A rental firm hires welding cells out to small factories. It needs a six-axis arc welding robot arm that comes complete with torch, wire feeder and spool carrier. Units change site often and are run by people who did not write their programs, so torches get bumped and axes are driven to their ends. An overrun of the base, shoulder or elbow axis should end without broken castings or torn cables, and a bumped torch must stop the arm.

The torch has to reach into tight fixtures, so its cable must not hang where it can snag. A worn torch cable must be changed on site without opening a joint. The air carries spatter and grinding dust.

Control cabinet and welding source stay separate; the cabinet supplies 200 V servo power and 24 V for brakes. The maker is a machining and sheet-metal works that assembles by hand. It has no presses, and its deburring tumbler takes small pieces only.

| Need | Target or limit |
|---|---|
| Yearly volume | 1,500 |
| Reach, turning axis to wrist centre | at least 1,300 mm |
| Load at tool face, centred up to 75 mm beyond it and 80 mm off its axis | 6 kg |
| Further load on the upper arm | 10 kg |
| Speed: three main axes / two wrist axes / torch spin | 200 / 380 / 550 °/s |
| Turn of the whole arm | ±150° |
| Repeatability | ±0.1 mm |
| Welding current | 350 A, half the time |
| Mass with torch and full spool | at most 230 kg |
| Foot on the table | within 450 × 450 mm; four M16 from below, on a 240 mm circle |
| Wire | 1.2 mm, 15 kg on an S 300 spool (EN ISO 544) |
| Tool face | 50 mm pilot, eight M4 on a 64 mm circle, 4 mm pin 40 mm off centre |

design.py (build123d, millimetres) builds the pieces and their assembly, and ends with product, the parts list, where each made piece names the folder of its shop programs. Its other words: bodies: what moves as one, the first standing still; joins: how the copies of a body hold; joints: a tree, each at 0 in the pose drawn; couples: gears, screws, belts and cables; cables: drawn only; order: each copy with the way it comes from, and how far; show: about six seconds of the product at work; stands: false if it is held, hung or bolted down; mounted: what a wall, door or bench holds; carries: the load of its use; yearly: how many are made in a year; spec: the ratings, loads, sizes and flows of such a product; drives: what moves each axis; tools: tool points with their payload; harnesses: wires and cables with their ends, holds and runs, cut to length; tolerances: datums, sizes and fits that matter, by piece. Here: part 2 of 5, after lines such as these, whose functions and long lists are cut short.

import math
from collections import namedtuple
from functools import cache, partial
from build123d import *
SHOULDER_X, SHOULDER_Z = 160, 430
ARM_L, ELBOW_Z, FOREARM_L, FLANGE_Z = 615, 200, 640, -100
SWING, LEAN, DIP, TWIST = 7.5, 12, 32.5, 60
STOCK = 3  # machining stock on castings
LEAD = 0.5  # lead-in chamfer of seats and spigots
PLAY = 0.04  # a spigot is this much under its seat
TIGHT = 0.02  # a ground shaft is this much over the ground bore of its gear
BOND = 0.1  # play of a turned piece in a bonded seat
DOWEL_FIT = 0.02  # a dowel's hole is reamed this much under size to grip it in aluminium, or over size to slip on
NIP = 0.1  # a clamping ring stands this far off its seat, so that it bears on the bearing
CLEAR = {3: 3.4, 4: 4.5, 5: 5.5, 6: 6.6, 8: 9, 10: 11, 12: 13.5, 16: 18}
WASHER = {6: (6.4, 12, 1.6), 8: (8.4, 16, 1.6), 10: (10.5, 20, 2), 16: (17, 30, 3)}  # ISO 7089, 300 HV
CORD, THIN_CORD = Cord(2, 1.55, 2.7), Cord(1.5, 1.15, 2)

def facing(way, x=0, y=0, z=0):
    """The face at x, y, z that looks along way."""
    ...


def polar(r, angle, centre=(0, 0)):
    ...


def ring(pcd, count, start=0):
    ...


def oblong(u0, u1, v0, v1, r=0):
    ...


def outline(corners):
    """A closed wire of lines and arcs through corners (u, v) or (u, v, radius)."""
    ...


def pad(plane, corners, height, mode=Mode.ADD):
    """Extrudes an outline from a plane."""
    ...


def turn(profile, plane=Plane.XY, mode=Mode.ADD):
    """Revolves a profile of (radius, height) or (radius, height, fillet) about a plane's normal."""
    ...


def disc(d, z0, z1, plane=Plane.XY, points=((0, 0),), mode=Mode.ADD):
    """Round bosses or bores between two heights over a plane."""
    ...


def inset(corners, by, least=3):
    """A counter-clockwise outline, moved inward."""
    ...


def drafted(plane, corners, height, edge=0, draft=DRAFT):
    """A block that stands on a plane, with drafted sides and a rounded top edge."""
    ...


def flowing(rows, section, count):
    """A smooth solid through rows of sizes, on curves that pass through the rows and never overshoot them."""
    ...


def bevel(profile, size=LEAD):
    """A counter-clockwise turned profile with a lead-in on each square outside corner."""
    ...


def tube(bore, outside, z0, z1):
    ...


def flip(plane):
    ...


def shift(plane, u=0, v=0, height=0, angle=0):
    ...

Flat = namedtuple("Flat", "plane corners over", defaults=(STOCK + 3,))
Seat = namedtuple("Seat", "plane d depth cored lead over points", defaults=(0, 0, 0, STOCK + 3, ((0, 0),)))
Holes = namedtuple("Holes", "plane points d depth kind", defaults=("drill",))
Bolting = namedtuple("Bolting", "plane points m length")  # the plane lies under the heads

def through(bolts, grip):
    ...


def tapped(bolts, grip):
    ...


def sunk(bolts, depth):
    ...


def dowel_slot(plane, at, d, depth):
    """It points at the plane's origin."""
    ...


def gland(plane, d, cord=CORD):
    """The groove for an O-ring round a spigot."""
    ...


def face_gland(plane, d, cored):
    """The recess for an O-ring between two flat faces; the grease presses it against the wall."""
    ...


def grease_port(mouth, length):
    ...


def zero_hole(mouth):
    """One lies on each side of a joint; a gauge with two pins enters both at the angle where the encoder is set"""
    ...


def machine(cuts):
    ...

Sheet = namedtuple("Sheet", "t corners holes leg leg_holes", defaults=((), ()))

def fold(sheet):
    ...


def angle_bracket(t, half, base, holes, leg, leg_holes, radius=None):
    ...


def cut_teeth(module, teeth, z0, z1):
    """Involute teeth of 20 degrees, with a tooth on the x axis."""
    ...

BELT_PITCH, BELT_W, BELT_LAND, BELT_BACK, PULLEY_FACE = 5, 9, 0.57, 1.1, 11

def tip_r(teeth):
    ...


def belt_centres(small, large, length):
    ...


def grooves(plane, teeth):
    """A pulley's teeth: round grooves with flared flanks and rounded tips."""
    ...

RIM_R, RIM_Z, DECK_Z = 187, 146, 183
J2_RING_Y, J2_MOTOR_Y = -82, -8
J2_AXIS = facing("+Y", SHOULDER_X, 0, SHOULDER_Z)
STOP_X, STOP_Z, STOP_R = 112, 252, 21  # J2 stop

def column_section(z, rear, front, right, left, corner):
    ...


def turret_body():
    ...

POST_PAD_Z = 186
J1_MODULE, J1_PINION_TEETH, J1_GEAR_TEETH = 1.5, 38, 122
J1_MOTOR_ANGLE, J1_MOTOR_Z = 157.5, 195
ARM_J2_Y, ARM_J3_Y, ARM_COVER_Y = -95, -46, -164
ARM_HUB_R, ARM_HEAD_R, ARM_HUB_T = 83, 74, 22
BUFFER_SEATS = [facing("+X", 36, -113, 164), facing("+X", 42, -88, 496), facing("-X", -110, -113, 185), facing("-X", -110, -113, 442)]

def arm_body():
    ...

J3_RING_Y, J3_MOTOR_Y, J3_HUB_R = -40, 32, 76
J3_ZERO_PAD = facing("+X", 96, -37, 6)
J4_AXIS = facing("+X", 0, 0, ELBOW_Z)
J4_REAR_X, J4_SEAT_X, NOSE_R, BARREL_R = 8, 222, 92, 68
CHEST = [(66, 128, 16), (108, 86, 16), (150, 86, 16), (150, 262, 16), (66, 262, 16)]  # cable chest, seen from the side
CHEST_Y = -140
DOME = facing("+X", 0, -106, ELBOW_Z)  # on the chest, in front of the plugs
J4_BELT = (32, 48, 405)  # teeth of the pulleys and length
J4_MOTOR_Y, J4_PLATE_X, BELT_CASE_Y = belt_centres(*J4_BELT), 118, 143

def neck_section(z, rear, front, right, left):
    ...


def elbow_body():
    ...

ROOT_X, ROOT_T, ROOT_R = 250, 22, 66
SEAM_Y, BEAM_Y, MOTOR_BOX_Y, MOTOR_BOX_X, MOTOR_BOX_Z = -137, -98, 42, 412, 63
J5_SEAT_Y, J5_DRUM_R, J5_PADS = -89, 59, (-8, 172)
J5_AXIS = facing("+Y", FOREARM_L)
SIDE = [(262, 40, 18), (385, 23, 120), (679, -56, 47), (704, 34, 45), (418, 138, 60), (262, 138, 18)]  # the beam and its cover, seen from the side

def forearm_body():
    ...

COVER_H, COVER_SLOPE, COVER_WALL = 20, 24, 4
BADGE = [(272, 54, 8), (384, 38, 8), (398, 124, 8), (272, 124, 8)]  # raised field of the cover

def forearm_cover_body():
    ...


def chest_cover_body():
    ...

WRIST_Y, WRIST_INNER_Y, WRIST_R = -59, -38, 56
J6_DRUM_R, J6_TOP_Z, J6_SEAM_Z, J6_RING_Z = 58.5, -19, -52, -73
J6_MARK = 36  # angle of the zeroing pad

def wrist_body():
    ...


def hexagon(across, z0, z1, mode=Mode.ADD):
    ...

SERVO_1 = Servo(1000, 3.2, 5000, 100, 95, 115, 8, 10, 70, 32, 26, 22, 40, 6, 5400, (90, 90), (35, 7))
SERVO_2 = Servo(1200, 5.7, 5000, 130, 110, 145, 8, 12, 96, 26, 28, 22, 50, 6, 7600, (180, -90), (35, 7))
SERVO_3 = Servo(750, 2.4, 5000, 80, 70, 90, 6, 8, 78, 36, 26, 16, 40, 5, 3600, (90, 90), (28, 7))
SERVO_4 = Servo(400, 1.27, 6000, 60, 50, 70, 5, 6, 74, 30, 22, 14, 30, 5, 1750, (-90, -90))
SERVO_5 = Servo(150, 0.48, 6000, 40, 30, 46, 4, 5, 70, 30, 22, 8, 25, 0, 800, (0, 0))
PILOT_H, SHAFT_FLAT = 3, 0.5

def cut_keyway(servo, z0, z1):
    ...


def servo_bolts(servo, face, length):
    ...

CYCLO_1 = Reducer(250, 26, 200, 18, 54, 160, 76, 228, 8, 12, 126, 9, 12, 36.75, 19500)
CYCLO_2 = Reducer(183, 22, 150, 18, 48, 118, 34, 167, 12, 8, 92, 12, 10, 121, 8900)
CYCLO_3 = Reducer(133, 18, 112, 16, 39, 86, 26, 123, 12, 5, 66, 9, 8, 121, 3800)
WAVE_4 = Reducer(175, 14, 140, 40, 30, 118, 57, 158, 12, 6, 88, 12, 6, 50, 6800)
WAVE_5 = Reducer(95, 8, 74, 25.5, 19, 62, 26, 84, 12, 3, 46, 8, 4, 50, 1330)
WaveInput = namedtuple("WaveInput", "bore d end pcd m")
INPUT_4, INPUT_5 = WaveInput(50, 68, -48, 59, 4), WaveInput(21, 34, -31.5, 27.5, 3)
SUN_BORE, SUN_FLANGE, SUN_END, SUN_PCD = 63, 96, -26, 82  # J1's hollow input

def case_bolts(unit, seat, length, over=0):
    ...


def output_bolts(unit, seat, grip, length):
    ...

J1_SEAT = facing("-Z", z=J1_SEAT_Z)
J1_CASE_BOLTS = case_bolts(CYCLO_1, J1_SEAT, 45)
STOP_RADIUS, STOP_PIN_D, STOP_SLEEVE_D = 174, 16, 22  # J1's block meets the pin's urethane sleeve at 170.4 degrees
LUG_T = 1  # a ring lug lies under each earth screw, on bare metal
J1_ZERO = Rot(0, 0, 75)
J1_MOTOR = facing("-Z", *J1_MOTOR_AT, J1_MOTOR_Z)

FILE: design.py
J1_MOTOR_BOLTS = servo_bolts(SERVO_1, J1_MOTOR, 25)
J1_GEAR_Z, J1_FACE = 154, 14
J2_SEAT, J2_MOTOR = facing("-Y", SHOULDER_X, -50, SHOULDER_Z), facing("-Y", SHOULDER_X, J2_MOTOR_Y, SHOULDER_Z)
J2_CASE_BOLTS, J2_MOTOR_BOLTS = case_bolts(CYCLO_2, J2_SEAT, 35), servo_bolts(SERVO_2, J2_MOTOR, 25)
J1_BLOCK_T = 10
J1_BLOCK = facing("-Z", STOP_RADIUS, 0, RIM_Z + 1)
J1_BLOCK_BOLTS, STOP_DOWEL_D = Bolting(J1_BLOCK.offset(4), [(0, -11), (0, 11)], 6, 16), 8  # the hardened dowel takes the blow
SIDE_FACE, SIDE_T = facing("-Y", -8, -162, 232), 3
SIDE_BOLTS = Bolting(SIDE_FACE.offset(SIDE_T), [(-44, -40), (44, -40), (44, 22), (-44, 52)], 4, 10)
SLANT = shift(SIDE_FACE, -17, 29, SIDE_T, -20)  # the conduit bracket on the side plate
TIE_BAR, TIE_POSTS = facing("-Y", 30, -162, 238), [facing("+Z", -20, -60, 171), facing("+Z", -70, -13, 171)]
TIE_HOLE = 8.02
POST_X, FOOT_SHEET = -25, 8
POST_BOLTS = Bolting(facing("+Z", z=POST_PAD_Z + FOOT_SHEET), [(POST_X - 18, 152), (POST_X + 22, 152)], 10, 25)
TURRET_CUTS = [Seat(J1_SEAT, 264, cored=180), Seat(J1_SEAT, CYCLO_1.body + 0.12, 19, 180, LEAD), gland(J1_SEAT, CYCLO_1.body), Seat(J1_SEAT.offset(-19), 192, 20, 56, over=0), tapped(J1_CASE_BOLTS, CYCLO_1.flange),
               Seat(facing("-Z", z=171), 75, 8, 50, LEAD), Seat(facing("-Z", z=179), 64, 6, 50, over=0), *[Holes(flip(post), [(0, 0)], TIE_HOLE, 15, "ream") for post in TIE_POSTS],
               Flat(J1_BLOCK, oblong(-10, 22, -30, 30, 6), 2), tapped(J1_BLOCK_BOLTS, 4), Holes(J1_BLOCK, [(0, 0)], STOP_DOWEL_D - DOWEL_FIT, 16, "ream"),
               Flat(flip(J1_MOTOR), oblong(-66, 52, -66, 66, 10.5), STOCK + 1), Seat(flip(J1_MOTOR), SERVO_1.pilot, 4, 0, LEAD), gland(flip(J1_MOTOR), SERVO_1.pilot),
               Seat(flip(J1_MOTOR).offset(-4), 66, J1_MOTOR_Z - J1_GEAR_Z - 2, over=0), tapped(J1_MOTOR_BOLTS, SERVO_1.flange),
               Flat(facing("+Z", z=POST_PAD_Z), oblong(-72, 28, 133, 190, 10.5), STOCK + 1), tapped(POST_BOLTS, FOOT_SHEET),
               Seat(J2_SEAT.offset(32), 216, cored=172), Seat(J2_SEAT, 186, cored=138, over=32), Seat(J2_SEAT, CYCLO_2.body, 22, 98, LEAD), gland(J2_SEAT, CYCLO_2.body), tapped(J2_CASE_BOLTS, CYCLO_2.flange),
               Flat(SIDE_FACE, oblong(-75, 75, -48.5, 76, 11)), tapped(SIDE_BOLTS, SIDE_T), Holes(TIE_BAR, [(0, 0)], TIE_HOLE, 17, "ream"),
               Seat(flip(J2_MOTOR), 184, cored=98), Seat(flip(J2_MOTOR), SERVO_2.pilot, 21, 98, LEAD), gland(flip(J2_MOTOR), SERVO_2.pilot), tapped(J2_MOTOR_BOLTS, SERVO_2.flange)]
# Grease goes in at one port and out at the other; those of J2 and J3 have their mates in the lower arm's hubs
J1_PORTS = [Plane(Rot(0, 0, angle) * facing("+X", RIM_R, 0, 160).location) for angle in (112.5, -112.5)]
J2_PORT = Plane(J2_AXIS.location * Rot(0, 0, -165) * facing("+X", 96, 0, -20).location)
TURRET_PORTS = [cut for mouth, length in ((J1_PORTS[0], 93), (J1_PORTS[1], 93), (J2_PORT, 43)) for cut in grease_port(mouth, length)]
TURRET_ZEROS = [zero_hole(Plane(J1_ZERO * facing("+X", RIM_R - 0.5, 0, 158).location)), zero_hole(facing("-X", SHOULDER_X - 103.5, -72, SHOULDER_Z))]
# z, rear, front, right, left, corner
HOOD = [(DECK_Z + 1, -43, 157, -59, 111, 92), (250, -42, 157, -58, 108, 90), (282, -38, 165, -57.5, 106, 80), (304, -8, 180, -57, 86, 64), (324, 36, 196, -56, 56, 46)]


@cache
def turret_rooms():
    with BuildPart() as gears:
        turn([(0, 105), (94, 105), (92, 167, 5), (27, 167), (26, DECK_Z + 1), (0, DECK_Z + 1)])
    with BuildPart() as hood:
        loft([Face(column_section(*row)) for row in HOOD], ruled=True)
        pad(Plane.XY.offset(DECK_Z + 0.5), oblong(-58, 45, -150, -40, 8), 175)  # trough
        pad(facing("-Y", y=-92), [(-60, 245), (-18, 285, 4), (-18, 340), (-60, 340)], 60, Mode.SUBTRACT)  # the rear buffer lands on this corbel
        pad(facing("-Y", y=-140), oblong(-42, 22, 198, 258, 10), 50)  # hand hole behind the side plate
        pad(Plane.XY.offset(200), oblong(-90, 20, -56, -2, 10), 150)  # slot for the motors' leads
        turn([(0, 56), (12, 56), (10, 114, 6), (0, 114)], facing("-Y", STOP_X, 0, STOP_Z))  # the J2 stop is hollow, and as thin as the wall that feeds it
    with BuildPart() as shoulder:
        turn([(0, -110), (89, -110), (88, -54, 3), (71, -54), (70, -32, 3), (50, -32), (50, 25), (0, 25)], J2_AXIS)
    return [gears.part, hood.part, shoulder.part]


def make_turret():
    with BuildPart() as turret:
        add(turret_body())
        for room in turret_rooms():
            add(room, mode=Mode.SUBTRACT)
        machine(TURRET_CUTS + TURRET_PORTS + TURRET_ZEROS)
    return turret.part


J1_STOP = oblong(-9, 9, -18, 18)
J1_STOP_CUTS = [sunk(J1_BLOCK_BOLTS._replace(plane=Plane.XY.offset(4)), 6), through(J1_BLOCK_BOLTS._replace(plane=Plane.XY.offset(4)), 4),
                Holes(Plane.XY.offset(J1_BLOCK_T), [(0, 0)], STOP_DOWEL_D + DOWEL_FIT, J1_BLOCK_T + 1, "ream")]


def make_j1_stop_block():
    with BuildPart() as block:
        pad(Plane.XY, J1_STOP, J1_BLOCK_T)
        machine(J1_STOP_CUTS)
    return block.part


INPUT_1 = WaveInput(SUN_BORE, SUN_FLANGE, SUN_END, SUN_PCD, 5)
J1_GEAR_R, J1_PINION_R = J1_MODULE * (J1_GEAR_TEETH + 2) / 2, J1_MODULE * (J1_PINION_TEETH + 2) / 2
J1_GEAR = bevel([(SUN_FLANGE / 2, 0), (J1_GEAR_R, 0), (J1_GEAR_R, J1_FACE), (78, J1_FACE), (78, 11), (76, 9), (33, 9), (33, 4), (SUN_FLANGE / 2, 4)])
J1_GEAR_BOLTS = Bolting(Plane.XY.offset(9), ring(SUN_PCD, 6), 5, 12)
J1_GEAR_CUTS = [through(J1_GEAR_BOLTS, 5)]
J1_PINION = bevel([(SERVO_1.shaft / 2 + 0.01, 0), (J1_PINION_R, 0), (J1_PINION_R, J1_FACE + 1), (21, J1_FACE + 1), (21, 32), (SERVO_1.shaft / 2 + 0.01, 32)])
J1_PINION_CUTS = [Holes(facing("+X", 21, 0, 25), [(0, 0)], 6, 12, "tap")]


def make_j1_centre_gear():
    with BuildPart() as gear:
        turn(J1_GEAR)
        cut_teeth(J1_MODULE, J1_GEAR_TEETH, 0, J1_FACE)
        machine(J1_GEAR_CUTS)
    return gear.part


def make_j1_pinion():
    with BuildPart() as pinion:
        turn(J1_PINION)
        cut_teeth(J1_MODULE, J1_PINION_TEETH, 0, J1_FACE + 1)
        cut_keyway(SERVO_1, 0, 32)
        machine(J1_PINION_CUTS)
    return pinion.part


TURRET_BRACKET_BOLTS = Bolting(SLANT.offset(5), [(22, -1), (42, -1)], 5, 14)
SIDE_PLATE = Sheet(SIDE_T, [(-52, -48, 4), (52, -48, 4), (52, 32, 4), (24, 32, 4), (-8, 60, 4), (-52, 60, 4)],
                   [*[(u, v, CLEAR[4]) for u, v in SIDE_BOLTS.points], *[(*tuple(SIDE_FACE.to_local_coords(SLANT.from_local_coords(p)))[:2], CLEAR[5]) for p in TURRET_BRACKET_BOLTS.points]])
TURRET_BRACKET = Sheet(5, [(10, -12), (52, -12, 3), (52, 10, 3), (10, 10)], [(u, v, CLEAR[5]) for u, v in TURRET_BRACKET_BOLTS.points],
                       [(10, -12), (12, -12, 4), (65, -43, 2), (75, -25, 2), (14, 10, 4), (10, 10)], [(22, -7, CLEAR[6]), (62, -29, 5)])


def make_side_plate():
    with BuildPart() as plate:
        fold(SIDE_PLATE)
    return plate.part


def make_turret_bracket():
    with BuildPart() as bracket:
        fold(TURRET_BRACKET)
    return bracket.part


# ================================================================ J2: lower arm
J2_OUTPUT, J3_OUTPUT = facing("-Y", y=J2_SEAT.origin.Y), facing("-Y", 0, -10, ARM_L)
J2_OUTPUT_BOLTS, J3_OUTPUT_BOLTS = output_bolts(CYCLO_2, J2_OUTPUT, 16, 35), output_bolts(CYCLO_3, J3_OUTPUT, 16, 30)
ARM_FACE = facing("-Y", y=ARM_COVER_Y)
ARM_COVER_BOLTS = Bolting(ARM_FACE.offset(2), [(x, z) for x in (-90, 9) for z in (150, 309, 468)], 5, 12)
CHANNEL_X, CLAMP_Y = -40, -128
DECK_Y, DECK_T, DECK_ENDS = -125, 7, (146, 472)  # under the conduits a second wall closes the channel to a box, against torsion
ARM_CLAMPS = [facing("-Y", CHANNEL_X, CLAMP_Y, z) for z in (215, 400)]
TWIN_H, TWIN_PITCH, TWIN_BORE = 28, 24, 18.5
ARM_CLAMP_BOLTS = Bolting(facing("-Y", y=CLAMP_Y - TWIN_H), [(CHANNEL_X + u, clamp.origin.Z) for clamp in ARM_CLAMPS for u in (-30, 30)], 6, 40)
# z, rear, front, floor. Where the flanks run out on the J2 hub they thicken inward, against J1's side load
CHANNEL = [(-45, -55, 55, -122), (25, -60, 50, -118), (60, -74, 38, -121), (85, -85, 31, -116), (135, -95, 17, -104), (190, -94, 12, -102), (420, -91, 12, -99), (470, -91, 16, -96),
           (510, -89, 26, -88), (545, -83, 43, -74), (580, -72, 55, -69), (615, -60, 58, -69), (665, -44, 44, -69)]
HUB_SEAL = 40
ARM_EARTH = Bolting(facing("-Y", CHANNEL_X + 36, CLAMP_Y - LUG_T, 270), [(0, 0)], 6, 10)
ARM_CUTS = [Flat(ARM_FACE, oblong(-125, 60, 80, 520), 9), tapped(ARM_COVER_BOLTS, 2),
            *[Flat(clamp, oblong(-42, 42, -22, 22, 11)) for clamp in ARM_CLAMPS], tapped(ARM_CLAMP_BOLTS, TWIN_H), Seat(ARM_EARTH.plane.offset(-LUG_T), 24), Holes(ARM_EARTH.plane.offset(-LUG_T), [(0, 0)], 6, 14, "tap"),
            zero_hole(facing("-X", -ARM_HUB_R, ARM_J2_Y - 9)), zero_hole(facing("+X", ARM_HEAD_R, ARM_J3_Y - 9, ARM_L))]
for unit, bolts, hub in ((CYCLO_2, J2_OUTPUT_BOLTS, ARM_HUB_R), (CYCLO_3, J3_OUTPUT_BOLTS, ARM_HEAD_R)):
    inside = flip(bolts.plane).offset(19)
    ARM_CUTS += [Seat(bolts.plane, unit.out_pcd + WASHER[unit.out_m][1] + 2, over=26), through(bolts, 25), Holes(bolts.plane, [(0, 0)], 10, 20, "tap"),
                 Seat(inside, 2 * hub + 6), Seat(inside, unit.output, 3, 0, LEAD), face_gland(inside.offset(-3), HUB_SEAL, 0)]
for seat in BUFFER_SEATS:
    ARM_CUTS += [Seat(seat, 42, over=14), Holes(seat, [(0, 0)], 8, 14, "tap")]


def channel_section(z, rear, front, floor):
    return Pos(0, 0, z) * outline([(rear - 1, -190), (front + 1, -190), (front, floor, 7), (rear, floor, 7)])


@cache
def arm_rooms():
    with BuildPart() as channel:
        add(flowing(CHANNEL, channel_section, 28))
        for x, z in ARM_COVER_BOLTS.points:  # screw bosses
            pad(facing("-Y", x + math.copysign(8, x), -90, z), oblong(-14, 14, -6, 6, 5.5), 82, Mode.SUBTRACT)
        pad(facing("+X", -120), oblong(DECK_Y, DECK_Y + DECK_T, *DECK_ENDS, 3), 160, Mode.SUBTRACT)
        for clamp in ARM_CLAMPS:  # pads of the clamps and of the earth screw
            pad(facing("+X", -120, 0, clamp.origin.Z), oblong(CLAMP_Y - 2, DECK_Y + DECK_T / 2, -9, 9, 3), 160, Mode.SUBTRACT)
        pad(ARM_EARTH.plane.offset(-6), oblong(-9, 28, -9, 9, 8), 7, Mode.SUBTRACT)
        turn([(0, -28), (10, -28, 4), (14, -8), (0, -8)], BUFFER_SEATS[2], Mode.SUBTRACT)
    return [channel.part]


def make_lower_arm():
    with BuildPart() as arm:
        add(arm_body())
        add(arm_rooms(), mode=Mode.SUBTRACT)
        machine(ARM_CUTS)
    return arm.part


def make_buffer(height):
    with BuildPart() as buffer:
        turn([(0, -11), (4, -11), (4, 0), (14.8, 0), (14.8, 6), (14, height, 5), (0, height)])
        hexagon(30, 0, 6)
    return buffer.part


ARM_BRACKETS = [shift(ARM_FACE, -27, 186, 2, -15), shift(ARM_FACE, -22, 448, 2, 12)]
ARM_BRACKET = angle_bracket(3, 16, 26, [(17, -8, CLEAR[5]), (17, 8, CLEAR[5])], 30, [(18, 0, CLEAR[6])])
ARM_COVER = Sheet(2, oblong(-99, 18, 140, 478, 6), [*[(u, v, CLEAR[5]) for u, v in ARM_COVER_BOLTS.points],
                  *[(*tuple(ARM_FACE.to_local_coords(at.from_local_coords((u, v))))[:2], CLEAR[5]) for at in ARM_BRACKETS for u, v, d in ARM_BRACKET.holes]])


def make_arm_cover():
    with BuildPart() as cover:
        fold(ARM_COVER)
    return cover.part


def make_arm_bracket():
    with BuildPart() as bracket:
        fold(ARM_BRACKET)
    return bracket.part


def make_twin_clamp():
    with BuildPart() as clamp:
        pad(Plane.XY, oblong(-37, 37, -8, 8, 6), TWIN_H)
        disc(TWIN_BORE, -9, 9, facing("-Y", z=TWIN_H / 2), ring(TWIN_PITCH, 2), Mode.SUBTRACT)
        disc(CLEAR[6], 0, TWIN_H, points=ring(60, 2), mode=Mode.SUBTRACT)
    return clamp.part


CLIP_BORE, CLIP_X = 22, 20
CLIP_EYE = facing("-Y", CLIP_X, 0, CLIP_BORE / 2 + 2)


def make_conduit_clip():
    with BuildPart() as clip:
        pad(Plane.XY, [(-7, -7.5, 5), (CLIP_X, -7.5), (CLIP_X, 7.5), (-7, 7.5, 5)], 2)
        disc(CLIP_BORE + 3.8, -7.5, 7.5, CLIP_EYE)
        disc(CLIP_BORE, -8, 8, CLIP_EYE, mode=Mode.SUBTRACT)
        disc(CLEAR[6], 0, 2, mode=Mode.SUBTRACT)
    return clip.part


# ================================================================ J3 and J4: elbow
J3_SEAT, J3_MOTOR = facing("-Y", y=J3_OUTPUT.origin.Y), facing("-Y", y=J3_MOTOR_Y)
J3_CASE_BOLTS, J3_MOTOR_BOLTS = case_bolts(CYCLO_3, J3_SEAT, 30), servo_bolts(SERVO_3, J3_MOTOR, 20)
J4_SEAT = J4_AXIS.offset(J4_SEAT_X)
J4_CASE_BOLTS = case_bolts(WAVE_4, J4_SEAT, 25)
J4_PLATE_T = 5
J4_MOTOR = facing("+X", J4_PLATE_X - J4_PLATE_T, J4_MOTOR_Y, ELBOW_Z)
J4_MOTOR_BOLTS = servo_bolts(SERVO_4, J4_MOTOR, 12)
J4_PLATE_BOLTS = Bolting(flip(J4_MOTOR), [(u, v) for u in (-9, 22) for v in (-44, 44)], 5, 14)
CHEST_FACE = facing("-Y", y=CHEST_Y)
CHEST_BOLTS = Bolting(CHEST_FACE.offset(5), [(139, 104), (140, 172), (138, 248), (78, 248), (76, 172)], 5, 16)
ENTRY = Plane((91.5, -128, 111.5), x_dir=(1, 0, -1), z_dir=(-1, 0, -1))  # the two conduits enter the chest here
ELBOW_REAR = facing("-X", J4_REAR_X, 0, ELBOW_Z)
SHELF_T, SHELF_Z, REAR_HOLE = 6, 132, 48
SHELF_BOLTS = Bolting(ELBOW_REAR.offset(SHELF_T), [(u, 40) for u in (-30, 0, 30)], 6, 16)
CHEST_CLIPS = [shift(CHEST_FACE, 102, 122, COVER_H, -38), shift(CHEST_FACE, 98, 214, COVER_H, 28)]
SIGHT = facing("+Z", 108, -82, 267)
LOAD_PAD = facing("+Z", 74, 38, 275)
NECK_HOLE, GROMMET_D = facing("+Y", 110, 59, 112), 30  # for the leads of J3 and J4
BELT_WINDOW, BELT_SLOT = facing("+Y", 137, BELT_CASE_Y, ELBOW_Z), oblong(-11, 11, -46, 46, 6)  # the J4 belt is laid in and its tension read here
BELT_COVER = Sheet(2, oblong(-17, 17, -57, 57, 6), [(u, v, CLEAR[4]) for u, v in ring(103, 2, 90)])
BELT_COVER_BOLTS = Bolting(BELT_WINDOW.offset(BELT_COVER.t), [hole[:2] for hole in BELT_COVER.holes], 4, 10)
ELBOW_CUTS = [Seat(J3_SEAT.offset(30), 156, cored=122), Seat(J3_SEAT, 136, cored=100, over=30), Seat(J3_SEAT, CYCLO_3.body, 19, 60, LEAD), gland(J3_SEAT, CYCLO_3.body, THIN_CORD), tapped(J3_CASE_BOLTS, CYCLO_3.flange),
              Flat(CHEST_FACE, oblong(55, 165, 75, 275)), tapped(CHEST_BOLTS, 5), Flat(shift(CHEST_FACE, ENTRY.origin.X, ENTRY.origin.Z, -26, -45), oblong(-25, 25, -14, 12, 4.2), 26),
              Seat(flip(J3_MOTOR), 114, cored=60, over=22), Seat(flip(J3_MOTOR), SERVO_3.pilot, 24, 60, LEAD), gland(flip(J3_MOTOR), SERVO_3.pilot), tapped(J3_MOTOR_BOLTS, SERVO_3.flange),
              Seat(J4_SEAT, 190, cored=128), Seat(J4_SEAT, WAVE_4.body, 42, 120, LEAD), tapped(J4_CASE_BOLTS, WAVE_4.flange),
              Seat(ELBOW_REAR, 140, cored=44), Seat(ELBOW_REAR, REAR_HOLE, 18, 44, LEAD), tapped(SHELF_BOLTS, SHELF_T), Holes(flip(J4_MOTOR).offset(-J4_PLATE_T), J4_MOTOR_BOLTS.points, 8.5, 2),
              *[Flat(flip(J4_MOTOR).offset(-J4_PLATE_T), oblong(u, 56, -v, v, 11), 8) for u, v in ((-20, 72), (-32.5, 34))], Seat(flip(J4_MOTOR).offset(-J4_PLATE_T), 60, 10, over=0), tapped(J4_PLATE_BOLTS, J4_PLATE_T),
              Seat(SIGHT, 64), Seat(SIGHT, 30, 18, 0, LEAD), Flat(LOAD_PAD, oblong(-22, 22, -48, 48, 11), 3), Holes(LOAD_PAD, [(0, -22), (0, 22)], 8, 12, "tap"),
              Flat(BELT_WINDOW, oblong(-28, 28, -66, 66, 10.5), STOCK + 1), tapped(BELT_COVER_BOLTS, BELT_COVER.t), Seat(NECK_HOLE, 37, over=5), Seat(NECK_HOLE, GROMMET_D, 16, over=0)]
J3_PORT = Plane(J3_SEAT.location * Rot(0, 0, -165) * facing("+X", J3_HUB_R, 0, -24).location)
ELBOW_PORTS = grease_port(J3_PORT, 43)
ELBOW_ZEROS = [*[zero_hole(shift(J3_ZERO_PAD, 0, z)) for z in (0, 16)], zero_hole(facing("+Y", J4_SEAT_X - 22, NOSE_R, ELBOW_Z))]
NECK_ROOM = [(72, 10, 128, -32, 36), (100, 32, 152, -40, 49), (160, 56, 160, -42, 50)]


@cache
def elbow_rooms():
    with BuildPart() as chest:
        turn([(0, -25), (23, -25), (23, 24), (BARREL_R - 9, 24, 6), (BARREL_R - 8, 150), (66, 184), (66, 255), (0, 255)], J4_AXIS)
        with BuildPart():
            pad(facing("-Y"), inset(CHEST, 10), 170)
            turn([(0, 138), (25, 138), (22, 151, 5), (0, 151)], DOME)  # dome and plug boss are hollow, and as thin as the wall that feeds them
            turn([(0, -17), (27, -17), (24, -7, 4), (0, -7)], SIGHT)
            disc(17, 100, 146, facing("-Y"), CHEST_BOLTS.points, Mode.SUBTRACT)
        pad(BELT_WINDOW.offset(-BELT_CASE_Y), BELT_SLOT, BELT_CASE_Y + 20)
        disc(14, -22, 0, J4_PLATE_BOLTS.plane, [(u, 1.05 * v) for u, v in J4_PLATE_BOLTS.points], Mode.SUBTRACT)
        add(flowing(NECK_ROOM, neck_section, 6))
    with BuildPart() as hub:
        turn([(0, -70), (63, -70), (62, -14, 3), (52, -14), (51, 5, 3), (31, 5), (31, 60), (0, 60)], facing("+Y"))
    return [chest.part, hub.part]


def make_elbow_housing():
    with BuildPart() as elbow:
        add(elbow_body())
        add(elbow_rooms(), mode=Mode.SUBTRACT)
        machine(ELBOW_CUTS + ELBOW_PORTS + ELBOW_ZEROS)
    return elbow.part


def cover_room(seam, corners, bolts, clips=()):
    with BuildPart() as room:
        add(drafted(seam.offset(-STOCK), inset(corners, COVER_WALL), COVER_H + STOCK - COVER_WALL, 2, COVER_SLOPE))
        for u, v in bolts.points:
            turn([(0, -STOCK), (bolts.m + 4, -STOCK), (bolts.m + 6, COVER_H), (0, COVER_H)], shift(seam, u, v), Mode.SUBTRACT)
        for clip in clips:
            turn([(0, -11), (6, -11, 1), (8, 0), (0, 0)], clip, Mode.SUBTRACT)
    return room.part


def cover_cuts(seam, corners, bolts):
    """Each screw sits in a scallop that opens toward the rim."""
    r, cuts = bolts.m + 1, [Flat(flip(seam), [(u, -v) for u, v, _ in inset(corners, -8)]), Holes(flip(seam), [(u, -v) for u, v in bolts.points], CLEAR[bolts.m], 6)]
    for u, v in bolts.points:
        out = outline(corners).closest_points((u, v, 0))[0] - Vector(u, v)
        cuts.append(Flat(shift(bolts.plane, u, v, 0, math.degrees(math.atan2(out.Y, out.X))), oblong(-r, 18, -r, r, r - 0.2), COVER_H + 1))
    return cuts


CHEST_LID = inset(CHEST, 3)
CHEST_COVER_CUTS = cover_cuts(CHEST_FACE, CHEST_LID, CHEST_BOLTS) + [Holes(clip, [(0, 0)], 6, 14, "tap") for clip in CHEST_CLIPS]


def make_chest_cover():
    with BuildPart() as cover:
        add(chest_cover_body())
        add(cover_room(CHEST_FACE, CHEST_LID, CHEST_BOLTS, CHEST_CLIPS), mode=Mode.SUBTRACT)
        machine(CHEST_COVER_CUTS)
    return cover.part


ENTRY_BORES = Plane((0, -1.5, 0), x_dir=(1, 0, 0), z_dir=(0, 0.15, 1))


def make_cable_entry():
    """A split block whose two lips straddle the wall; it leads the conduits out over the lower arm's rim."""
    with BuildPart() as block:
        pad(Plane.XY.offset(-7), oblong(-25, 25, -14, 12), 14)
        for z0, z1 in ((-7, -3.8), (5, 7)):
            pad(Plane.XY.offset(z0), oblong(-18, 18, -19, -14), z1 - z0)
        disc(TWIN_BORE, -12, 12, ENTRY_BORES, ring(TWIN_PITCH, 2), Mode.SUBTRACT)
    return block.part


GROMMET_HOLES, SQUEEZE = ring(13, 2, 90), 0.3


def make_rear_grommet():
    """Shuts the J4 belt in, round the torch cable."""
    r = REAR_HOLE / 2 + SQUEEZE
    with BuildPart() as grommet:
        turn([(12.5, -2, 1), (21, -2), (21, -8), (r, -8, 0.8), (r, 0), (27, 0), (27, 2, 1), (12.5, 2, 1)])
    return grommet.part


def make_grommet():
    with BuildPart() as grommet:
        turn([(0, -6), (GROMMET_D / 2 + SQUEEZE, -6, 0.8), (GROMMET_D / 2 + SQUEEZE, 0), (17.5, 0), (17.5, 2, 1.5), (0, 2)])
        disc(8.5, -6, 2, points=GROMMET_HOLES, mode=Mode.SUBTRACT)
    return grommet.part


def make_sight_plug():
    with BuildPart() as plug:
        turn([(0, -1), (12, -1), (12, -9), (14.5, -9), (15 + SQUEEZE, -8), (15 + SQUEEZE, 0), (19, 0), (19, 2, 1), (0, 2.5)])
    return plug.part


J4_PLATE = Sheet(J4_PLATE_T, [(-32, -33, 10), (-19, -33, 2.5), (-19, -53, 5), (34, -53, 5), (34, 53, 5), (-19, 53, 5), (-19, 33, 2.5), (-32, 33, 10)],
                 [(0, 0, SERVO_4.pilot + 0.4), *[(u, v, "M5") for u, v in J4_MOTOR_BOLTS.points], *[(u, v, CLEAR[5], 3) for u, v in J4_PLATE_BOLTS.points]])


def make_j4_belt_cover():
    with BuildPart() as cover:
        fold(BELT_COVER)
    return cover.part


def make_j4_motor_plate():
    with BuildPart() as plate:
        fold(J4_PLATE)
    return plate.part


# Pulleys on the reducers' inputs: z = 0 lies on the input's end
J4_PULLEY_L = 45
J4_PULLEY_AT = flip(J4_SEAT.offset(INPUT_4.end))
J4_PULLEY = bevel([(INPUT_4.d / 2, -2), (40, -2), (40, J4_PULLEY_L - PULLEY_FACE), (tip_r(J4_BELT[1]), J4_PULLEY_L - PULLEY_FACE), (tip_r(J4_BELT[1]), J4_PULLEY_L),
                   (INPUT_4.bore / 2, J4_PULLEY_L), (INPUT_4.bore / 2, 0), (INPUT_4.d / 2, 0)])
J4_PULLEY_BOLTS = Bolting(Plane.XY.offset(J4_PULLEY_L), ring(INPUT_4.pcd, 6), 4, 50)
J4_PULLEY_CUTS = [grooves(J4_PULLEY_BOLTS.plane, J4_BELT[1]), through(J4_PULLEY_BOLTS, J4_PULLEY_L)]
J4_TUBE_D, CABLE_BORE = 48, 45
J4_TUBE = bevel([(CABLE_BORE / 2, -150), (J4_TUBE_D / 2 - BOND / 2, -150), (J4_TUBE_D / 2 - BOND / 2, 0), (28, 0), (28, 3),
                 (CABLE_BORE / 2 + 2.5, 3), (CABLE_BORE / 2, -1)], 0.4)


def make_j4_pulley():
    with BuildPart() as pulley:
        turn(J4_PULLEY)
        machine(J4_PULLEY_CUTS)
    return pulley.part


def make_j4_guide_tube():
    with BuildPart() as guide:
        turn(J4_TUBE)
    return guide.part


SHELF_AT = Plane((J4_REAR_X, 0, SHELF_Z), x_dir=(-1, 0, 0), z_dir=(0, 0, 1))
FEEDER_FEET = [(x, y) for x in (-32, -190) for y in (-42, 42)]
FEEDER_BOLTS = Bolting(facing("+Z", z=SHELF_Z + SHELF_T + 10), FEEDER_FEET, 6, 16)
FEEDER_SHELF = angle_bracket(SHELF_T, 52, 212, [(J4_REAR_X - x, y, "M6") for x, y in FEEDER_FEET] + [(120, 0, 44, 70)], 40, [(ELBOW_Z - SHELF_Z - v, u, CLEAR[6]) for u, v in SHELF_BOLTS.points])


def make_feeder_shelf():
    with BuildPart() as shelf:
        fold(FEEDER_SHELF)
    return shelf.part


# ================================================================ J5: forearm
J4_OUTPUT = facing("+X", J4_SEAT_X)
J4_OUTPUT_BOLTS = output_bolts(WAVE_4, J4_OUTPUT, 20, 30)
J5_SEAT = J5_AXIS.offset(J5_SEAT_Y)
J5_CASE_BOLTS = case_bolts(WAVE_5, J5_SEAT, 20, 4)
J5_BELT, J6_BELT, WRIST_MOTOR_Z = (18, 26, 680), (14, 24, 805), 99
J5_MOTOR, J6_MOTOR = [facing("-Y", FOREARM_L - math.sqrt(belt_centres(*belt) ** 2 - WRIST_MOTOR_Z ** 2), y, WRIST_MOTOR_Z) for belt, y in ((J5_BELT, -110), (J6_BELT, -125))]
WRIST_PLATE_T, WRIST_SLOTS = 4, [(-12, -41), (12, -41)]
WRIST_PLATE_BOLTS = [Bolting(face.offset(WRIST_PLATE_T), WRIST_SLOTS, 4, 10) for face in (J5_MOTOR, J6_MOTOR)]
SEAM = facing("-Y", y=SEAM_Y)
COVER_BOLTS = Bolting(SEAM.offset(5), [(268.5, 84), (385, 30), (505, -2), (600, -27), (682, -12), (553, 81), (432, 125)], 4, 14)
LEAD_HOLE = facing("-Z", 336, 2, MOTOR_BOX_Z + 1)
FOREARM_CUTS = [Flat(SEAM, inset(SIDE, -8)), tapped(COVER_BOLTS, 5), *[Flat(face, oblong(-25, 25, -52, -22, 5.5)) for face in (J5_MOTOR, J6_MOTOR)], *[tapped(bolts, WRIST_PLATE_T) for bolts in WRIST_PLATE_BOLTS],
                Seat(J5_SEAT, 140, cored=62), Seat(J5_SEAT, WAVE_5.body, 27, 60, LEAD), tapped(J5_CASE_BOLTS, WAVE_5.flange + 4),
                Seat(facing("-X", ROOT_X), 138), Seat(facing("-X", ROOT_X), WAVE_4.output, 2, 0, LEAD), Seat(facing("-X", ROOT_X + 2), J4_TUBE_D, 25, 0, LEAD),
                Holes(facing("-X", ROOT_X + 2), J4_OUTPUT_BOLTS.points, CLEAR[6], 24),
                Flat(facing("-Z", ROOT_X + ROOT_T, 0, 53), oblong(0, 22, -80, 62, 10.5), 121), Seat(LEAD_HOLE, 37, over=3), Seat(LEAD_HOLE, GROMMET_D, 12, over=0)]
FOREARM_ZEROS = [zero_hole(Plane(Pos(FOREARM_L) * Rot(0, angle, 0) * facing("+Z", x, -96, 64.7).location)) for angle in J5_PADS for x in (-7, 7)]
FOREARM_COVER_CUTS = cover_cuts(SEAM, SIDE, COVER_BOLTS)


@cache
def forearm_rooms():
    with BuildPart() as room:
        add(drafted(SEAM.offset(25), inset(SIDE, 6), SEAM_Y - BEAM_Y - 19, 6, 1))
        for face in (J5_MOTOR, J6_MOTOR):  # pads of the motor plates
            pad(face.offset(-30), oblong(-34, 22, -75, -28, 3), 30 + STOCK, Mode.SUBTRACT)
        add(drafted(facing("-Y", y=-130), oblong(272, 402, MOTOR_BOX_Z + 7, 130, 10), -130 - MOTOR_BOX_Y + 12, 6, 1))
        disc(13, -40, STOCK + 1, SEAM, COVER_BOLTS.points, Mode.SUBTRACT)
        disc(64, -120, -60, J5_AXIS)
    return [room.part]

def make_forearm():
    with BuildPart() as forearm:
        add(forearm_body())
        add(forearm_rooms(), mode=Mode.SUBTRACT)
        machine(FOREARM_CUTS + FOREARM_ZEROS)
    return forearm.part


def forearm_cover_rooms():
    return [cover_room(SEAM, SIDE, COVER_BOLTS), drafted(SEAM.offset(COVER_H - COVER_WALL - 1), inset(BADGE, 8), 6, 1, COVER_SLOPE)]


def make_forearm_cover():
    with BuildPart() as cover:
        add(forearm_cover_body())
        add(forearm_cover_rooms(), mode=Mode.SUBTRACT)
        machine(FOREARM_COVER_CUTS)
    return cover.part


WRIST_PLATE = Sheet(WRIST_PLATE_T, oblong(-22, 22, -49, 22, 4), [(0, 0, SERVO_5.pilot + 0.4), *[(u, v, "M4") for u, v in ring(SERVO_5.pcd, 4, 45)], *[(u, v, CLEAR[4], 4) for u, v in WRIST_SLOTS]])


def make_wrist_motor_plate():
    with BuildPart() as plate:
        fold(WRIST_PLATE)
    return plate.part


BEARING_GRIP, SHAFT_GRIP = 0.01, 0.004  # N7 and k5
SHAFT_BEARING = (10, 19, 5)
SEAT_6800 = (SHAFT_BEARING[1] - BEARING_GRIP) / 2
J5_PULLEY_L = 12.5
J5_PULLEY_AT = flip(J5_SEAT.offset(INPUT_5.end))
J5_PULLEY = bevel([(INPUT_5.d / 2, -2), (23, -2), (23, J5_PULLEY_L - PULLEY_FACE), (tip_r(J5_BELT[1]), J5_PULLEY_L - PULLEY_FACE), (tip_r(J5_BELT[1]), J5_PULLEY_L),
                   (SEAT_6800, J5_PULLEY_L), (SEAT_6800, J5_PULLEY_L - 5), (8, J5_PULLEY_L - 5), (8, 0), (INPUT_5.d / 2, 0)], 0.3)  # seat for a 6800 bearing
J5_PULLEY_BOLTS = Bolting(Plane.XY.offset(J5_PULLEY_L - 4.5), ring(INPUT_5.pcd, 6), 3, 12)
J5_PULLEY_CUTS = [grooves(Plane.XY.offset(J5_PULLEY_L), J5_BELT[1]), sunk(J5_PULLEY_BOLTS, 4.5), through(J5_PULLEY_BOLTS, 8)]
J5_RING = bevel([(WAVE_5.od / 2 + 0.1, 0), (J5_DRUM_R - 0.5, 0), (J5_DRUM_R - 0.5, 29), (53, 29), (53, 12), (37.5, 12), (37.5, WAVE_5.flange), (WAVE_5.od / 2 + 0.1, WAVE_5.flange)])
J5_MARK, J5_MARK_ANGLE = facing("+X", J5_DRUM_R - 2, 0, 8), 15  # zeroing flat
J5_RING_HOLES = [Holes(Plane(Rot(0, 0, angle) * facing("+X", J5_DRUM_R - 0.5, 0, 19).location), [(0, 0)], 3, 3, "ream") for angle in (28, 37)]
J5_RING_CUTS = [Holes(shift(Plane.XY, 0, 0, 12, J5_MARK_ANGLE), J5_CASE_BOLTS.points, CLEAR[3], 4), Seat(J5_MARK, 24, over=2)]


def make_j5_pulley():
    with BuildPart() as pulley:
        turn(J5_PULLEY)
        machine(J5_PULLEY_CUTS)
    return pulley.part


def make_j5_ring():
    with BuildPart() as shroud:
        turn(J5_RING)
        machine(J5_RING_CUTS + J5_RING_HOLES)
    return shroud.part


# ================================================================ J6: wrist
TRANSFER_MODULE, TRANSFER_TEETH, HYPOID_TEETH = 1, (46, 24), (2, 90)
PINION_ANGLE = 120
WRIST_FACE = facing("+Y", y=WRIST_Y)  # where hub and housing meet
PINION_AT = polar(TRANSFER_MODULE * sum(TRANSFER_TEETH) / 2, PINION_ANGLE)
PINION_AXIS = shift(WRIST_FACE, *PINION_AT)
HUB_CLOCK = 7.5  # the pinion lies midway between two of the hub's screws
J5_OUTPUT = shift(facing("+Y", y=J5_SEAT_Y), angle=HUB_CLOCK)
HUB_T = 11
HUB_BOLTS = Bolting(Plane.XY.offset(-5), ring(WAVE_5.out_pcd, WAVE_5.out_count, HUB_CLOCK), 4, 12)
WRIST_BOLTS = Bolting(WRIST_FACE.offset(15), [polar(43, -36 * k) for k in range(6)], 5, 25)
WRIST_DOWELS = [polar(43, -90), polar(43, 40)]
# The pinion's thrust, 560 N at the motor's peak, goes into two angular contact bearings, face to face. Their shims are chosen at assembly:
# the one at the head sets the pinion's mounting distance, the one at the tail the preload, and the one under the ring gear the backlash.
HEAD_BEARING, TAIL_BEARING, SHIM = (10, 22, 6), (7, 19, 6), 0.3
# Both seats in the hub are H7: the outer rings slide in, so that the cross shaft's bearing keeps its play and the tail bearing follows its shim.
WRIST_HUB = bevel([(WAVE_5.output / 2, -HUB_T - 2), (52, -HUB_T - 2), (52, 0), (SHAFT_BEARING[1] / 2, 0), (SHAFT_BEARING[1] / 2, -SHAFT_BEARING[2]), (8, -SHAFT_BEARING[2]),
                   (8, -HUB_T), (WAVE_5.output / 2, -HUB_T)], 0.3)  # seat for a 6800 bearing
WRIST_HUB_CUTS = [sunk(HUB_BOLTS, 5), through(HUB_BOLTS, 6), Holes(Plane.XY, WRIST_BOLTS.points, 5, 15, "tap"), Holes(Plane.XY, WRIST_DOWELS, 4, 6, "ream"),
                  Seat(shift(Plane.XY, *PINION_AT), TAIL_BEARING[1], TAIL_BEARING[2] + SHIM, 0, 0.3), Seat(shift(Plane.XY, *PINION_AT, -TAIL_BEARING[2] - SHIM), 14, 3.7, over=0)]  # seat for a 707 bearing
GEAR_ROOM = 8
PINION_SHOULDER, PINION_END = GEAR_ROOM + HEAD_BEARING[2], -9.4
ROLLER_BORE, ROLLER_OD, ROLLER_W, ROLLER_Z = 70, 100, 13, -62  # crossed roller bearing
J6_SEAM = facing("-Z", z=J6_SEAM_Z)
J6_RING_BOLTS = Bolting(J6_SEAM.offset(17.5), [polar(54, a) for a in (-160, -115, -65, -20, 20, 60, 160)], 3, 25)
WRIST_CUTS = [Flat(J6_SEAM, oblong(-70, 70, -70, 72)), Seat(J6_SEAM, ROLLER_OD, 3, 70, LEAD), Seat(J6_SEAM.offset(-3), 87, 22, 44, over=0), Seat(J6_SEAM.offset(-25), 54, 9, 40, over=0), tapped(J6_RING_BOLTS, 17.5),
              Seat(facing("+Z", z=J6_TOP_Z), 58, 4, 52, LEAD),
              Flat(flip(WRIST_FACE), oblong(-70, 70, -65, 68)), Seat(flip(WRIST_FACE), 51, GEAR_ROOM, over=0), Seat(flip(PINION_AXIS), 29, GEAR_ROOM, over=0),
              Seat(flip(PINION_AXIS).offset(-GEAR_ROOM), HEAD_BEARING[1] - BEARING_GRIP, HEAD_BEARING[2] + SHIM, 0, 0.3),  # seat for a 7900 bearing
              Seat(flip(PINION_AXIS).offset(-PINION_SHOULDER - SHIM), 17, 16.7, over=0),  # passes the pinion's teeth, 15.2 across
              Holes(flip(WRIST_FACE), [(u, -v) for u, v in WRIST_DOWELS], 4 + DOWEL_FIT, 7, "ream"), sunk(WRIST_BOLTS, 7), through(WRIST_BOLTS, 15)]
WRIST_ZERO = [zero_hole(facing("+Z", 0, WRIST_Y + 6, WRIST_R))]


@cache
def wrist_rooms():
    with BuildPart() as room:
        turn([(0, -75), (39, -75), (38, -31, 4), (22, -31), (22, 0), (0, 0)])
    return [room.part]


def make_wrist_housing():
    with BuildPart() as wrist:
        add(wrist_body())
        add(wrist_rooms(), mode=Mode.SUBTRACT)
        machine(WRIST_CUTS + WRIST_ZERO)
    return wrist.part


def make_wrist_hub():
    with BuildPart() as hub:
        turn(WRIST_HUB)
        machine(WRIST_HUB_CUTS)
    return hub.part


# Along the cross shaft, z = 0 lies on the wrist's face
SHAFT_PULLEY_Z = J5_PULLEY_AT.origin.Y - J5_PULLEY_L - WRIST_Y
SHAFT_SCREW_Z = 9.5
# diameter, from, to: pulley, bearing, relief, bearing, collar, gear
SHAFT_STEPS = [(9.98, SHAFT_PULLEY_Z - 15, SHAFT_PULLEY_Z), (10 + SHAFT_GRIP, SHAFT_PULLEY_Z, SHAFT_PULLEY_Z + 5), (9.9, SHAFT_PULLEY_Z + 5, -5), (10 + SHAFT_GRIP, -5, 0), (12.6, 0, 1), (10 + TIGHT, 1, 7)]
CROSS_SHAFT = bevel([(0, SHAFT_STEPS[0][1]), *[(d / 2, z) for d, *ends in SHAFT_STEPS for z in ends], (0, SHAFT_STEPS[-1][2])], 0.3)
CROSS_SHAFT_CUTS = [Flat(facing("+X", 5 - SHAFT_FLAT, 0, SHAFT_PULLEY_Z - SHAFT_SCREW_Z), oblong(-9, 9, -3.5, 3.5, 3.2), 1)]
J6_PULLEY = bevel([(5.01, 0), (6.3, 0), (6.3, 2), (21, 2), (21, 4), (tip_r(J6_BELT[1]), 4), (tip_r(J6_BELT[1]), 4 + PULLEY_FACE), (5.01, 4 + PULLEY_FACE)], 0.3)
J6_PULLEY_CUTS = [Holes(facing("+X", tip_r(J6_BELT[1]), 0, SHAFT_SCREW_Z), [(0, 0)], 4, 16, "tap"), grooves(Plane.XY.offset(4 + PULLEY_FACE), J6_BELT[1])]
TRANSFER_GEAR = bevel(tube(10, TRANSFER_MODULE * (TRANSFER_TEETH[0] + 2), 1, 7), 0.3)
TRANSFER_TIP = TRANSFER_MODULE * (TRANSFER_TEETH[1] + 2) / 2
TRANSFER_PINION = bevel([(4, 0), (5.4, 0), (5.4, 1), (TRANSFER_TIP, 1), (TRANSFER_TIP, 7), (6.5, 7), (6.5, GEAR_ROOM), (4, GEAR_ROOM)], 0.3)


def make_cross_shaft():
    with BuildPart() as shaft:
        turn(CROSS_SHAFT)
        machine(CROSS_SHAFT_CUTS)
    return shaft.part


def make_j6_pulley():
    with BuildPart() as pulley:
        turn(J6_PULLEY)
        machine(J6_PULLEY_CUTS)
    return pulley.part


def make_transfer_gear():
    with BuildPart() as gear:
        turn(TRANSFER_GEAR)
        cut_teeth(TRANSFER_MODULE, TRANSFER_TEETH[0], 1, 7)
    return gear.part


def make_transfer_pinion():
    with BuildPart() as gear:
        turn(TRANSFER_PINION)
        cut_teeth(TRANSFER_MODULE, TRANSFER_TEETH[1], 1, 7)
    return gear.part


def make_hypoid_pinion():
    # diameter, from, to: thread, tail bearing, gear, head bearing, shoulder, teeth; the nut clamps the rings and the gear against the shoulder
    steps = [(6, PINION_END, -5), (TAIL_BEARING[0] + SHAFT_GRIP, -5, 0.2), (8 + TIGHT, 0.2, GEAR_ROOM + 0.2), (HEAD_BEARING[0] + SHAFT_GRIP, GEAR_ROOM + 0.2, PINION_SHOULDER),
             (13, PINION_SHOULDER, 17), (12, 17, 30)]
    with BuildPart() as pinion:
        turn(bevel([(0, PINION_END), *[(d / 2, z) for d, *ends in steps for z in ends], (0, steps[-1][2])], 0.3))
    return pinion.part


CROWN_Z = ROLLER_Z + ROLLER_W + SHIM
CROWN_BOLTS = Bolting(facing("-Z", z=CROWN_Z - 29), ring(62, 8), 4, 35)


def make_hypoid_ring():
    top = -PINION_AT[1] - 6.2
    with BuildPart() as crown:
        turn([(25, CROWN_Z), (41.5, CROWN_Z), (41.5, top), (34, top), (34, CROWN_Z + 6), (25, CROWN_Z + 6)])
        disc(CROWN_BOLTS.m, CROWN_Z, CROWN_Z + 6, points=CROWN_BOLTS.points, mode=Mode.SUBTRACT)
        with BuildSketch(Plane.XY.offset(top)):
            with PolarLocations(37.7, HYPOID_TEETH[1]):
                Rectangle(11, 1, rotation=25)
        extrude(amount=-1.6, mode=Mode.SUBTRACT)
    return crown.part


J6_RING = bevel([(47.5, J6_RING_Z), (J6_DRUM_R, J6_RING_Z), (J6_DRUM_R, J6_SEAM_Z - NIP), (ROLLER_OD / 2, J6_SEAM_Z - NIP), (ROLLER_OD / 2, ROLLER_Z), (44.5, ROLLER_Z), (44.5, J6_RING_Z + 7), (47.5, J6_RING_Z + 7)])
J6_RING_CUTS = [sunk(J6_RING_BOLTS, 3.5), through(J6_RING_BOLTS, 17.5)]
J6_RING_ZERO = [zero_hole(Plane(Rot(0, 0, J6_MARK) * facing("+X", J6_DRUM_R, 0, J6_SEAM_Z - 8).location))]
TOOL_PILOT, TOOL_PCD = 50, 64  # tool face: eight M4 and a pin of 4
TOOL_FACE = facing("-Z", z=FLANGE_Z)
TOOL_BOLTS = Bolting(facing("-Z", z=-8), ring(TOOL_PCD, 8, 22.5), 4, 14)
TOOL_PIN = [(0, 40)]
TOOL_FLANGE = bevel([(TOOL_PILOT / 2, FLANGE_Z), (57.5, FLANGE_Z), (57.5, J6_RING_Z - 1), (40, J6_RING_Z - 1), (40, ROLLER_Z), (ROLLER_BORE / 2, ROLLER_Z), (ROLLER_BORE / 2, CROWN_Z - NIP), (25 - PLAY / 2, CROWN_Z - NIP),
                     (25 - PLAY / 2, J6_TOP_Z + 1), (CABLE_BORE / 2 + 1, J6_TOP_Z + 1), (CABLE_BORE / 2, J6_TOP_Z - 2), (CABLE_BORE / 2, FLANGE_Z + 4), (TOOL_PILOT / 2, FLANGE_Z + 4)])
TOOL_FLANGE_CUTS = [Holes(TOOL_FACE, TOOL_BOLTS.points, 4, 8, "tap"), Holes(TOOL_FACE, TOOL_PIN, 4, 6, "ream"), sunk(CROWN_BOLTS, 22 + SHIM), through(CROWN_BOLTS, 29)]
TOOL_FLANGE_ZERO = [zero_hole(Plane(Rot(0, 0, J6_MARK - TWIST) * facing("+X", 57.5, 0, FLANGE_Z + 17).location))]


def make_j6_bearing_ring():
    with BuildPart() as housing:
        turn(J6_RING)
        machine(J6_RING_CUTS + J6_RING_ZERO)
    return housing.part


def make_tool_flange():
    with BuildPart() as flange:
        turn(TOOL_FLANGE)
        machine(TOOL_FLANGE_CUTS + TOOL_FLANGE_ZERO)
    return flange.part


# ================================================================ torch, in the tool's frame
# Current and gas pass the power tube, the cores of pull drive and shock sensor, and the neck's copper tube. Each plugs into the next through an O-ring and a contact band,
# and lies in insulation all the way, so that the housings, the clamp and the neck's jacket are dead. Liners guide the wire to the pull rolls and on to the tip.
ADAPTER_Z, BARREL_TOP, STEM_Z, BODY_Z, SENSOR_Z, CLAMP_Z = -13, -69, -85, -131, -203, -246
STEM_D, BARREL_D, SLEEVE_D, POWER_TUBE_D, GAS_BORE, LINER_D, LINER_BORE = 40, 56, 18, 14, 8, 3.5, 1.6
BODY_BOLTS = Bolting(facing("+Z", z=-2), ring(29, 4, 45), 4, 16)
TORCH_LEADS = [(-21.5, 0)]
TORCH_ADAPTER = bevel([(STEM_D / 2, ADAPTER_Z), (45, ADAPTER_Z), (47, ADAPTER_Z + 2), (47, 0), (TOOL_PILOT / 2 - PLAY / 2, 0), (TOOL_PILOT / 2 - PLAY / 2, 3), (SLEEVE_D / 2 + 0.2, 3),
                       (SLEEVE_D / 2 + 0.2, ADAPTER_Z + 2), (STEM_D / 2, ADAPTER_Z + 2)])
TORCH_ADAPTER_CUTS = [sunk(TOOL_BOLTS, 5), through(TOOL_BOLTS, 11), Holes(facing("-Z", z=ADAPTER_Z), TORCH_LEADS, 10, 16), sunk(BODY_BOLTS, 5), through(BODY_BOLTS, 9),
                      Holes(facing("-Z", z=ADAPTER_Z), TOOL_PIN, 3.5, 13), *[dowel_slot(Plane.XY, (u, -v), 4, 6) for u, v in TOOL_PIN]]  # the dowel is sighted through the hole under its slot
CORE_D, CORE_SLEEVE_D, PLUG_L, BAND_L = 21, 24, 16, 8
SENSOR_SPIGOT, SPIGOT_L, DIMPLE = 30, 14, 1.5  # at each end of the shock sensor, two set screws in dimples hold and clock it
DRIVE_MOUTH, SENSOR_MOUTH, NECK_MOUTH, ROLLS_Z = STEM_Z - 3.3, BODY_Z - 3, SENSOR_Z + 3, -117
SENSOR_SCREWS, CLAMP_SCREWS = [[Plane(Rot(0, 0, a) * facing("+X", SENSOR_SPIGOT / 2 - DIMPLE, 0, z).location) for a in angles] for z, angles in ((BODY_Z + 7, (60, 150)), (SENSOR_Z - 7, (-150, 120)))]
TORCH_BODY = bevel(tube(SLEEVE_D, STEM_D - PLAY, STEM_Z, ADAPTER_Z + 2))
PULL_BOLTS = [Bolting(Plane(Rot(0, 0, a) * facing("+X", STEM_D / 2 + 3, 0, -77).location), [(0, 0)], 5, 10) for a in (130, -130)]
TORCH_BODY_CUTS = [tapped(BODY_BOLTS, 9), *[tapped(bolt, 3) for bolt in PULL_BOLTS]]
TORCH_BUSH = bevel([((POWER_TUBE_D + BOND) / 2, -28), ((SLEEVE_D - BOND) / 2, -28), ((SLEEVE_D - BOND) / 2, 0), (10.5, 0), (10.5, 3), ((POWER_TUBE_D + BOND) / 2, 3)])
NECK_D, CONDUCTOR_D, NECK_BORE, NECK_BEND_Z, NECK_R, NECK_ANGLE, NECK_RUN = 20, 15, 11, -278, 70, 45, 68
NECK_TOP, JACKET_TOP, CREEPAGE = NECK_MOUTH + PLUG_L, SENSOR_Z - SPIGOT_L, 3  # the jacket ends so far short of the live tip holder
POWER_TOP, POWER_END = 20, -104
POWER_TUBE = bevel([(GAS_BORE / 2, POWER_END), (POWER_TUBE_D / 2, POWER_END), (POWER_TUBE_D / 2, POWER_TOP - 14), (6, POWER_TOP - 14), (6, POWER_TOP), (GAS_BORE / 2, POWER_TOP)])
CLAMP_R, CLAMP_PLAY = 21.5, 0.1
NECK_CLAMP = bevel([((NECK_D + CLAMP_PLAY) / 2, CLAMP_Z), (16, CLAMP_Z), (16, CLAMP_Z + 5), (CLAMP_R, CLAMP_Z + 5), (CLAMP_R, SENSOR_Z), (SENSOR_SPIGOT / 2, SENSOR_Z),
                    (SENSOR_SPIGOT / 2, JACKET_TOP - 0.5), ((NECK_D + CLAMP_PLAY) / 2, JACKET_TOP - 0.5)])
NECK_BOLT, NECK_KEY = Bolting(facing("-Y", 14.5, -6, -231), [(0, 0)], 5, 16), facing("-X", -SLEEVE_D / 2 - 0.1, 0, -224)
NECK_CLAMP_CUTS = [Flat(NECK_BOLT.plane, oblong(-4.75, 12, -4.75, 4.75, 4.5), 14), through(NECK_BOLT, 6), tapped(NECK_BOLT, 6),
                   Flat(facing("+X", 9, 0, SENSOR_Z), oblong(-1.6, 1.6, CLAMP_Z - SENSOR_Z - 2, 2, 1.55), CLAMP_R - 9)]
NECK_CLAMP_HOLES = [Holes(NECK_KEY.offset(12.4), [(0, 0)], 4 - DOWEL_FIT, 13, "ream"), *[Holes(tip.offset(8), [(0, 0)], 6, 9, "tap") for tip in CLAMP_SCREWS]]
JACKET_CUTS = [Flat(NECK_KEY.offset(-0.6), oblong(-2.03, 2.03, -10, 3, 2.02), 2)]  # the key pin in this slot clocks the neck
NECK_END = Plane(Pos(NECK_R, 0, NECK_BEND_Z) * Rot(0, -NECK_ANGLE, 0) * facing("-Z", -NECK_R, 0, -NECK_RUN).location)
INSULATOR = bevel([(8, 0), (11.5, 0), (11.5, 4), (10, 4), (10, 20), (8, 20)], 0.3)  # M16 x 1 inside, M20 x 1 outside
NOZZLE = bevel([(10, 4), (11.5, 4), (11.5, 56), (9.5, 76), (8, 76), (8, 70), (9.5, 56), (9.5, 22), (10, 22)])
